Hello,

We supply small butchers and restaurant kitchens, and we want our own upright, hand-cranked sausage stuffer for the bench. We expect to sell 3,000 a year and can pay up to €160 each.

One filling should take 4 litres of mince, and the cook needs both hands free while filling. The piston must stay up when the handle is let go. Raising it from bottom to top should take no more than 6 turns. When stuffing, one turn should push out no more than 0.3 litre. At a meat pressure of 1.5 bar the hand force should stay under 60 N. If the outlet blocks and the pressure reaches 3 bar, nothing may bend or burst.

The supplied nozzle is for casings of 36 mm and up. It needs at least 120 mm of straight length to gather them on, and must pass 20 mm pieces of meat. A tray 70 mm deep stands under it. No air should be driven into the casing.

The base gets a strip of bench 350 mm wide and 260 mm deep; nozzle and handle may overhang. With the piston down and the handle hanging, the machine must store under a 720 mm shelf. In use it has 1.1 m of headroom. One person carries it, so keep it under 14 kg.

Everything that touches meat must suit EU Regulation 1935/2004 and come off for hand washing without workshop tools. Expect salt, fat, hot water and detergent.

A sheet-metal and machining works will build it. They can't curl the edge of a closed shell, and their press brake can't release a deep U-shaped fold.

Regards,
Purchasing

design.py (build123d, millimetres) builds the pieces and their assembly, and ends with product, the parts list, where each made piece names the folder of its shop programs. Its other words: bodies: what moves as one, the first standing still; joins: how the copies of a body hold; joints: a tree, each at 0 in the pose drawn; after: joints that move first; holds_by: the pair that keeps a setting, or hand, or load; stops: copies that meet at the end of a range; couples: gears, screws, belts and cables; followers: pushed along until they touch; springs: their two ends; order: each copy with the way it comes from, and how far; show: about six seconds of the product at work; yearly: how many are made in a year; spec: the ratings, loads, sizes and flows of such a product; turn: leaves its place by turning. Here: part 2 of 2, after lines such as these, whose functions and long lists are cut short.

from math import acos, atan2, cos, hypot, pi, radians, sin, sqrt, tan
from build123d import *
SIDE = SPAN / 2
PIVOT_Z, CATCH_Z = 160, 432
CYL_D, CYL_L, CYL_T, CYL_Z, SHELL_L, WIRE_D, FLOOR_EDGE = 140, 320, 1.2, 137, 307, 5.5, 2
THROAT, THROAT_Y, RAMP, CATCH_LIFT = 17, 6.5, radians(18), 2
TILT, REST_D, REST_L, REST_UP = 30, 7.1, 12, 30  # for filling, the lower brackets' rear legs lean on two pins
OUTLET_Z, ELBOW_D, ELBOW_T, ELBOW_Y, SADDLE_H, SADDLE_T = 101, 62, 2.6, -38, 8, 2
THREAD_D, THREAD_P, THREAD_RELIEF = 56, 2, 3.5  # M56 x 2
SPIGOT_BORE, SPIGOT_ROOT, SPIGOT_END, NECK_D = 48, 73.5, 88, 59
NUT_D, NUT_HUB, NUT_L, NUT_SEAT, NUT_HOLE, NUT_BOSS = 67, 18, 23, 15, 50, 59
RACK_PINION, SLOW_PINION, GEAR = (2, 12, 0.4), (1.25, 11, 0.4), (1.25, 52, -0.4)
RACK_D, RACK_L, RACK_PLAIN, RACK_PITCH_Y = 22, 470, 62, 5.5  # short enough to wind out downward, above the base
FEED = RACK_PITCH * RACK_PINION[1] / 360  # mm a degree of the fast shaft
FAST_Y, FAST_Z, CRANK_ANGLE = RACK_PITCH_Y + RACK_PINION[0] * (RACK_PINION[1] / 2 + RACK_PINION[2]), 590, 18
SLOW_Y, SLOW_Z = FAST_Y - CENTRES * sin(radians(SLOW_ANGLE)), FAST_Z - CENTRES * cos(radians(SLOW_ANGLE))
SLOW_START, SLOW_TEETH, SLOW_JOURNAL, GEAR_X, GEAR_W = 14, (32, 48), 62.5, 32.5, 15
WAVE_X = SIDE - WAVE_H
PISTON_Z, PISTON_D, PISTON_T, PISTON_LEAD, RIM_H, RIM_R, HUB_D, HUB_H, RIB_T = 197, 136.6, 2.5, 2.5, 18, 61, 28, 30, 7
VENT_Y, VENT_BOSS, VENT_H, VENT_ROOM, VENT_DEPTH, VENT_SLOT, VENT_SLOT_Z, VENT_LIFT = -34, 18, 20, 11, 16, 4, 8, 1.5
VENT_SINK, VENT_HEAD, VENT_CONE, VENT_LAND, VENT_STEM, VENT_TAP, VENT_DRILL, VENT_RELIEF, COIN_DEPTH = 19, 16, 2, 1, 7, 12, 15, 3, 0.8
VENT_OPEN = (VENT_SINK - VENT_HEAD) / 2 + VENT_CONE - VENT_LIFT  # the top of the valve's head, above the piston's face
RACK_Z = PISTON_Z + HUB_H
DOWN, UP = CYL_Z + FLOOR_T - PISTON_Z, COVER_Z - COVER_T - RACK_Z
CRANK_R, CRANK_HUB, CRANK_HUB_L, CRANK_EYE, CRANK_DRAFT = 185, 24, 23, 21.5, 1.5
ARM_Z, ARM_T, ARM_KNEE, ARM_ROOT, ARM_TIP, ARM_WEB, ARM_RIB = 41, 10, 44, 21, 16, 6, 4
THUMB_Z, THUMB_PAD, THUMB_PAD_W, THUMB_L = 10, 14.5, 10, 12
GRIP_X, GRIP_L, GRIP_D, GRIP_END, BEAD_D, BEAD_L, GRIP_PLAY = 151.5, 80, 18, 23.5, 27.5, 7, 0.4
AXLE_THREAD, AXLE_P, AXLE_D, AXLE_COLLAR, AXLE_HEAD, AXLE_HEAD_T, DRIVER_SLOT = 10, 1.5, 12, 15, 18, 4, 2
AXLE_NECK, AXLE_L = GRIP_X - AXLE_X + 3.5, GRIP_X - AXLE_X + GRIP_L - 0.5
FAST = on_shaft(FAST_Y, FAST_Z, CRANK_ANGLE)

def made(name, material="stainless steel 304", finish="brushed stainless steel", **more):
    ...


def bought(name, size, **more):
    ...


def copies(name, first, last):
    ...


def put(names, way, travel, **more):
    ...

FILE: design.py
def thread(male, d, pitch, start, end):
    return {"threads": [{"male": male, "d": d, "pitch": pitch, "from": start, "to": end}]}


POLISHED = "polished stainless steel"
LEFT, RIGHT, FRONT, BACK, ABOVE, BELOW = [-1, 0, 0], [1, 0, 0], [0, -1, 0], [0, 1, 0], [0, 0, 1], [0, 0, -1]
ARM_BACK = [0, sin(radians(CRANK_ANGLE)), cos(radians(CRANK_ANGLE))]

RAM, VALVE = ["Rack-1", "Piston stud-1", "Piston-1", "Seal-1", "Vent spring-1"], ["Vent pin-1", "Vent screw-1"]
BRACKETS = copies("Lower bracket", 1, 2) + copies("Upper bracket", 1, 2)
CLINCHED = {"Gear cover-1": {1: RIGHT, 2: RIGHT, 5: LEFT, 6: LEFT, 9: ABOVE, 10: ABOVE},
            "Back cover-1": {3: RIGHT, 4: RIGHT, 7: LEFT, 8: LEFT, 11: ABOVE, 12: ABOVE}}

product = {
    "name": "Vertical sausage stuffer, 5 litres",
    "yearly": 3000,
    "pieces": {
        **made("Base"), **made("Corner plate"), **made("Foot", "rubber NBR", "black rubber"),
        **made("Left upright"), **made("Right upright"), **made("Gear cover"), **made("Back cover"), **made("Lower cover"),
        **made("Gear seat", "aluminium A356", "aluminium"),
        **made("Fast shaft", "case-hardening steel 16MnCr5", "zinc steel"),
        **made("Slow shaft", "case-hardening steel 16MnCr5", "zinc steel"),
        **made("Gear", "case-hardening steel 16MnCr5", "zinc steel"),
        **made("Rack", "stainless steel 420", POLISHED),
        **made("Piston", finish=POLISHED), **made("Seal", "silicone", "white silicone"),
        **made("Vent pin", finish="stainless steel"), **made("Vent spring", finish="stainless steel"),
        **made("Cylinder", finish=POLISHED), **made("Rim", finish=POLISHED), **made("Floor", finish=POLISHED),
        **made("Lower bracket", finish=POLISHED), **made("Upper bracket", finish=POLISHED),
        **made("Elbow", finish=POLISHED, **thread(True, THREAD_D, THREAD_P, [0, -SPIGOT_END, 0], [0, -SPIGOT_ROOT - THREAD_RELIEF, 0])),
        **made("Locking nut", "aluminium A380", "polished aluminium", **thread(False, THREAD_D, THREAD_P, [0, 0, 0], [0, 0, NUT_SEAT - THREAD_RELIEF])),
        **made("Nozzle root", finish=POLISHED), **made("Nozzle tube", finish=POLISHED),
        **made("Crank", "aluminium A380", "polished aluminium", **thread(False, AXLE_THREAD, AXLE_P, [CRANK_R, 0, ARM_Z], [CRANK_R, 0, ARM_Z + ARM_T])),
        **made("Grip axle", "steel C45", "zinc steel", **thread(True, AXLE_THREAD, AXLE_P, [0, 0, 0], [0, 0, AXLE_NECK - 2.5])),
        **made("Grip", "PP", "black plastic"),
        **bought("Base bolt", "ISO4017 M8x16"), **bought("Base nut", "ISO7040 M8"), **bought("Seat bolt", "ISO4017 M8x16"),
        **bought("Stud", "ISO4762 M10x12"), **bought("Dome nut", "DIN1587 M10"), **bought("Axle nut", "ISO4035 M10"),
        **bought("Cover screw", "ISO7045 M5x8"), **bought("Washer", "ISO7089 M5"),
        **bought("Clinch nut", "CLINCH M5", material="stainless steel 420"),  # hardened, so that it bites into 304
        **bought("Piston stud", "ROD M12x30"), **bought("Rest pin", "weld pin ISO 13918 UT 7.1 x 12"),
        **bought("Vent screw", "knurled thumb screw DIN 653 M4 x 10 with locking patch", **thread(True, 4, 0.7, [0, 0, -VENT_RELIEF], [0, 0, -10])),
        **bought("Wave washer", "multi-turn wave spring for bore 25 and shaft 19: 6.6 free, 110 N at 3.5", material="stainless spring steel 301"),
        **bought("Spring pin", "spring pin ISO 8752 6 x 40", material="spring steel", finish="blackened steel"),  # 6.5 across when free, drawn as fitted
        **bought("Thumb screw", "knurled thumb screw DIN 653 M5 x 12", **thread(True, 5, 0.8, [0, 0, -3], [0, 0, -THUMB_L])),
    },
    "bodies": {
        "frame": ["Base-1"],
        "crank": ["Fast shaft-1", "Gear-1", "Spring pin-1", "Crank-1", "Thumb screw-1", "Grip axle-1", "Axle nut-1"],
        "slow shaft": ["Slow shaft-1"], "grip": ["Grip-1"], "ram": RAM, "valve": VALVE,
        # The nut unscrews by hand to change the nozzle, and the piston from the rack for washing
        "cylinder": ["Cylinder-1", "Rim-1", "Floor-1", "Elbow-1", *BRACKETS, "Nozzle root-1", "Nozzle tube-1", "Locking nut-1"],
    },
    "joins": [  # TIG welds go right through, on argon; those that meat or the eye meets are ground and polished
        *[[name, "Base-1", "weld"] for name in copies("Corner plate", 1, 4)],
        *[[f"Foot-{k}", f"Corner plate-{k}", "snap"] for k in range(1, 5)],
        *[[f"Clinch nut-{k}", panel, "press"] for panel, nuts in CLINCHED.items() for k in nuts],
        *[[name, "Cylinder-1", "weld"] for name in ["Rim-1", "Floor-1", "Elbow-1", *BRACKETS]],
        *[[name, "Floor-1", "weld"] for name in ["Elbow-1", *BRACKETS[:2]]], ["Nozzle tube-1", "Nozzle root-1", "weld"],
        ["Rest pin-1", "Left upright-1", "weld"], ["Rest pin-2", "Right upright-1", "weld"],  # stud welds, which leave no mark outside
        ["Spring pin-1", "Gear-1", "press"], ["Spring pin-1", "Fast shaft-1", "press"],
        ["Seal-1", "Piston-1", "snap"],  # stretched over the rim into its groove
        ["Piston stud-1", "Piston-1", "glue"],  # thread locker, so that the stud comes off with the piston
    ],
    "joints": [
        {"name": "crank", "type": "hinge", "on": "frame", "moves": "crank", "at": [0, FAST_Y, FAST_Z], "axis": LEFT,
         "range": [DOWN / FEED, UP / FEED], "holds_by": ["Wave washer-1", "Slow shaft-1"]},
        {"name": "slow shaft", "type": "hinge", "on": "frame", "moves": "slow shaft", "at": [GEAR_X, SLOW_Y, SLOW_Z], "axis": LEFT},
        # With cylinder and piston off, the rack winds on downward and drops free
        {"name": "ram", "type": "slide", "on": "frame", "moves": "ram", "at": [0, 0, FAST_Z], "axis": ABOVE,
         "range": [DOWN, UP], "holds_by": ["Wave washer-1", "Slow shaft-1"]},
        {"name": "grip", "type": "hinge", "on": "crank", "moves": "grip", "at": list((FAST * Pos(CRANK_R, 0, GRIP_X)).position), "axis": RIGHT},
        # The spring opens the air valve; the meat shuts it, with 1 N
        {"name": "valve", "type": "slide", "on": "ram", "moves": "valve", "at": [0, VENT_Y, PISTON_Z], "axis": ABOVE, "range": [0, VENT_LIFT]},
        # Its weight keeps the cylinder in the catches, or on the rest pins; tilted, it also lifts right off the lower studs
        {"name": "tilt", "type": "turn-slide", "on": "frame", "moves": "cylinder", "at": [0, 0, PIVOT_Z], "axis": ABOVE, "about": LEFT,
         "range": {"slide": [0, CATCH_LIFT], "turn": [0, TILT]}, "after": {"crank": UP / FEED}},
    ],
    "followers": [{"joint": "tilt.slide", "between": ["Upper bracket-1", "Stud-2"], "toward": -1}],
    "couples": [
        {"follows": "ram", "drive": "crank", "ratio": FEED, "between": ["Rack-1", "Fast shaft-1"]},
        {"follows": "slow shaft", "drive": "crank", "ratio": -GEAR[1] / SLOW_PINION[1], "between": ["Slow shaft-1", "Gear-1"]},
    ],
    "stops": [
        {"joint": "ram", "at": DOWN, "between": ["Piston-1", "Floor-1"]},
        {"joint": "ram", "at": UP, "between": ["Piston-1", "Lower cover-1"]},
        {"joint": "valve", "at": 0, "between": ["Vent screw-1", "Piston-1"]},
        {"joint": "valve", "at": VENT_LIFT, "between": ["Vent pin-1", "Piston-1"]},
        {"joint": "tilt.slide", "at": 0, "between": ["Lower bracket-1", "Stud-1"]},
        {"joint": "tilt.turn", "at": 0, "between": ["Upper bracket-1", "Stud-2"]},
        {"joint": "tilt.turn", "at": TILT, "between": ["Lower bracket-1", "Rest pin-1"]},
    ],

    "springs": [{"copy": "Vent spring-1", "from": ["valve", [0, VENT_Y, PISTON_Z + VENT_OPEN]], "to": ["ram", [0, VENT_Y, PISTON_Z + VENT_DEPTH]]},
                {"copy": "Wave washer-1", "from": ["slow shaft", [WAVE_X, SLOW_Y, SLOW_Z]], "to": ["frame", [SIDE, SLOW_Y, SLOW_Z]]}],

    # Built in a cradle: the piston, down in the cylinder, lines up the uprights before they are bolted to the base
    "order": [
        {"put": ["Gear seat-1"]}, put("Rack-1", BELOW, 200), put("Gear-1", BACK, 70), put("Fast shaft-1", RIGHT, 120),
        put("Spring pin-1", ARM_BACK, 70), put("Slow shaft-1", RIGHT, 70), put("Wave washer-1", RIGHT, 40),
        *[{"group": panel[:-2], "steps": [{"put": [panel]}, *[put(f"Clinch nut-{k}", way, 50) for k, way in nuts.items()]]} for panel, nuts in CLINCHED.items()],
        put("@Gear cover", ABOVE, 200), put("@Back cover", BACK, 30), put("Lower cover-1", BELOW, 350), put(copies("Cover screw", 9, 12), BELOW, 20),
        {"group": "piston", "steps": [
            {"put": ["Piston-1"]}, put("Seal-1", BELOW, 20), put("Vent spring-1", BELOW, 25), put("Vent pin-1", BELOW, 30),
            put("Vent screw-1", ABOVE, 20), put("Piston stud-1", ABOVE, 25)]},
        put("@piston", BELOW, 30),
        {"group": "cylinder", "steps": [
            {"put": ["Floor-1"]}, put("Elbow-1", BELOW, 30), put("Cylinder-1", ABOVE, 20), put("Rim-1", ABOVE, 20),
            put(BRACKETS[::2], LEFT, 20), put(BRACKETS[1::2], RIGHT, 20)]},
        put("@cylinder", BELOW, 280),
        {"group": "left side", "steps": [
            {"put": ["Left upright-1"]}, put("Rest pin-1", RIGHT, 20), put(copies("Stud", 1, 2), RIGHT, 25), put(copies("Dome nut", 1, 2), LEFT, 25)]},
        {"group": "right side", "steps": [
            {"put": ["Right upright-1"]}, put("Rest pin-2", LEFT, 20), put(copies("Stud", 3, 4), LEFT, 25), put(copies("Dome nut", 3, 4), RIGHT, 25)]},
        put("@left side", LEFT, 40), put(copies("Seat bolt", 1, 2), LEFT, 30), put("@right side", RIGHT, 80), put(copies("Seat bolt", 3, 4), RIGHT, 30),
        {"group": "base", "steps": [{"put": ["Base-1"]}, put(copies("Corner plate", 1, 4), BELOW, 20), put(copies("Foot", 1, 4), BELOW, 20)]},
        put("@base", BELOW, 30), put(copies("Base bolt", 1, 4), ABOVE, 30), put(copies("Base nut", 1, 4), BELOW, 40),
        put(copies("Washer", 1, 4), LEFT, 25), put(copies("Cover screw", 1, 4), LEFT, 30),
        put(copies("Washer", 5, 8), RIGHT, 25), put(copies("Cover screw", 5, 8), RIGHT, 30),
        {"group": "handle", "steps": [
            {"put": ["Grip axle-1"]}, put("Grip-1", LEFT, 100), put("Axle nut-1", LEFT, 25), put("Crank-1", LEFT, 20)]},
        put("@handle", RIGHT, 40), put("Thumb screw-1", ARM_BACK, 20),
        {"group": "nozzle", "steps": [{"put": ["Nozzle root-1"]}, put("Nozzle tube-1", FRONT, 20)]},
        put("@nozzle", FRONT, 40), put("Locking nut-1", FRONT, 190),
    ],
    "show": [
        {"move": {"crank": UP / FEED}, "seconds": 1.7},
        {"move": {"tilt.turn": TILT}, "seconds": 0.7},
        {"move": {"tilt.turn": 0}, "seconds": 0.7},
        {"move": {"crank": (UP - 60) / FEED, "valve": VENT_LIFT}, "seconds": 0.5, "steady": True},
        {"move": {"crank": DOWN / FEED}, "seconds": 2.4, "steady": True},
    ],
    "spec": {
        "size": [None, None, RACK_Z + RACK_L], "grams": 12100,
        "work": [{"drive": "crank", "by": "arm", "out": "ram", "travel": UP - DOWN, "newtons": 2230}],
        "loads": [{"in": "Cylinder-1", "bar": 3.7}, {"joint": "crank", "newton_metres": 32}],
        "flows": [{"of": "minced meat", "bar": 1.5, "in": [0, 0, (CYL_Z + PISTON_Z) / 2], "out": [0, 5 - SPIGOT_END, OUTLET_Z],
                   "open": {"valve": VENT_LIFT}, "bore": 28}],
    },
}
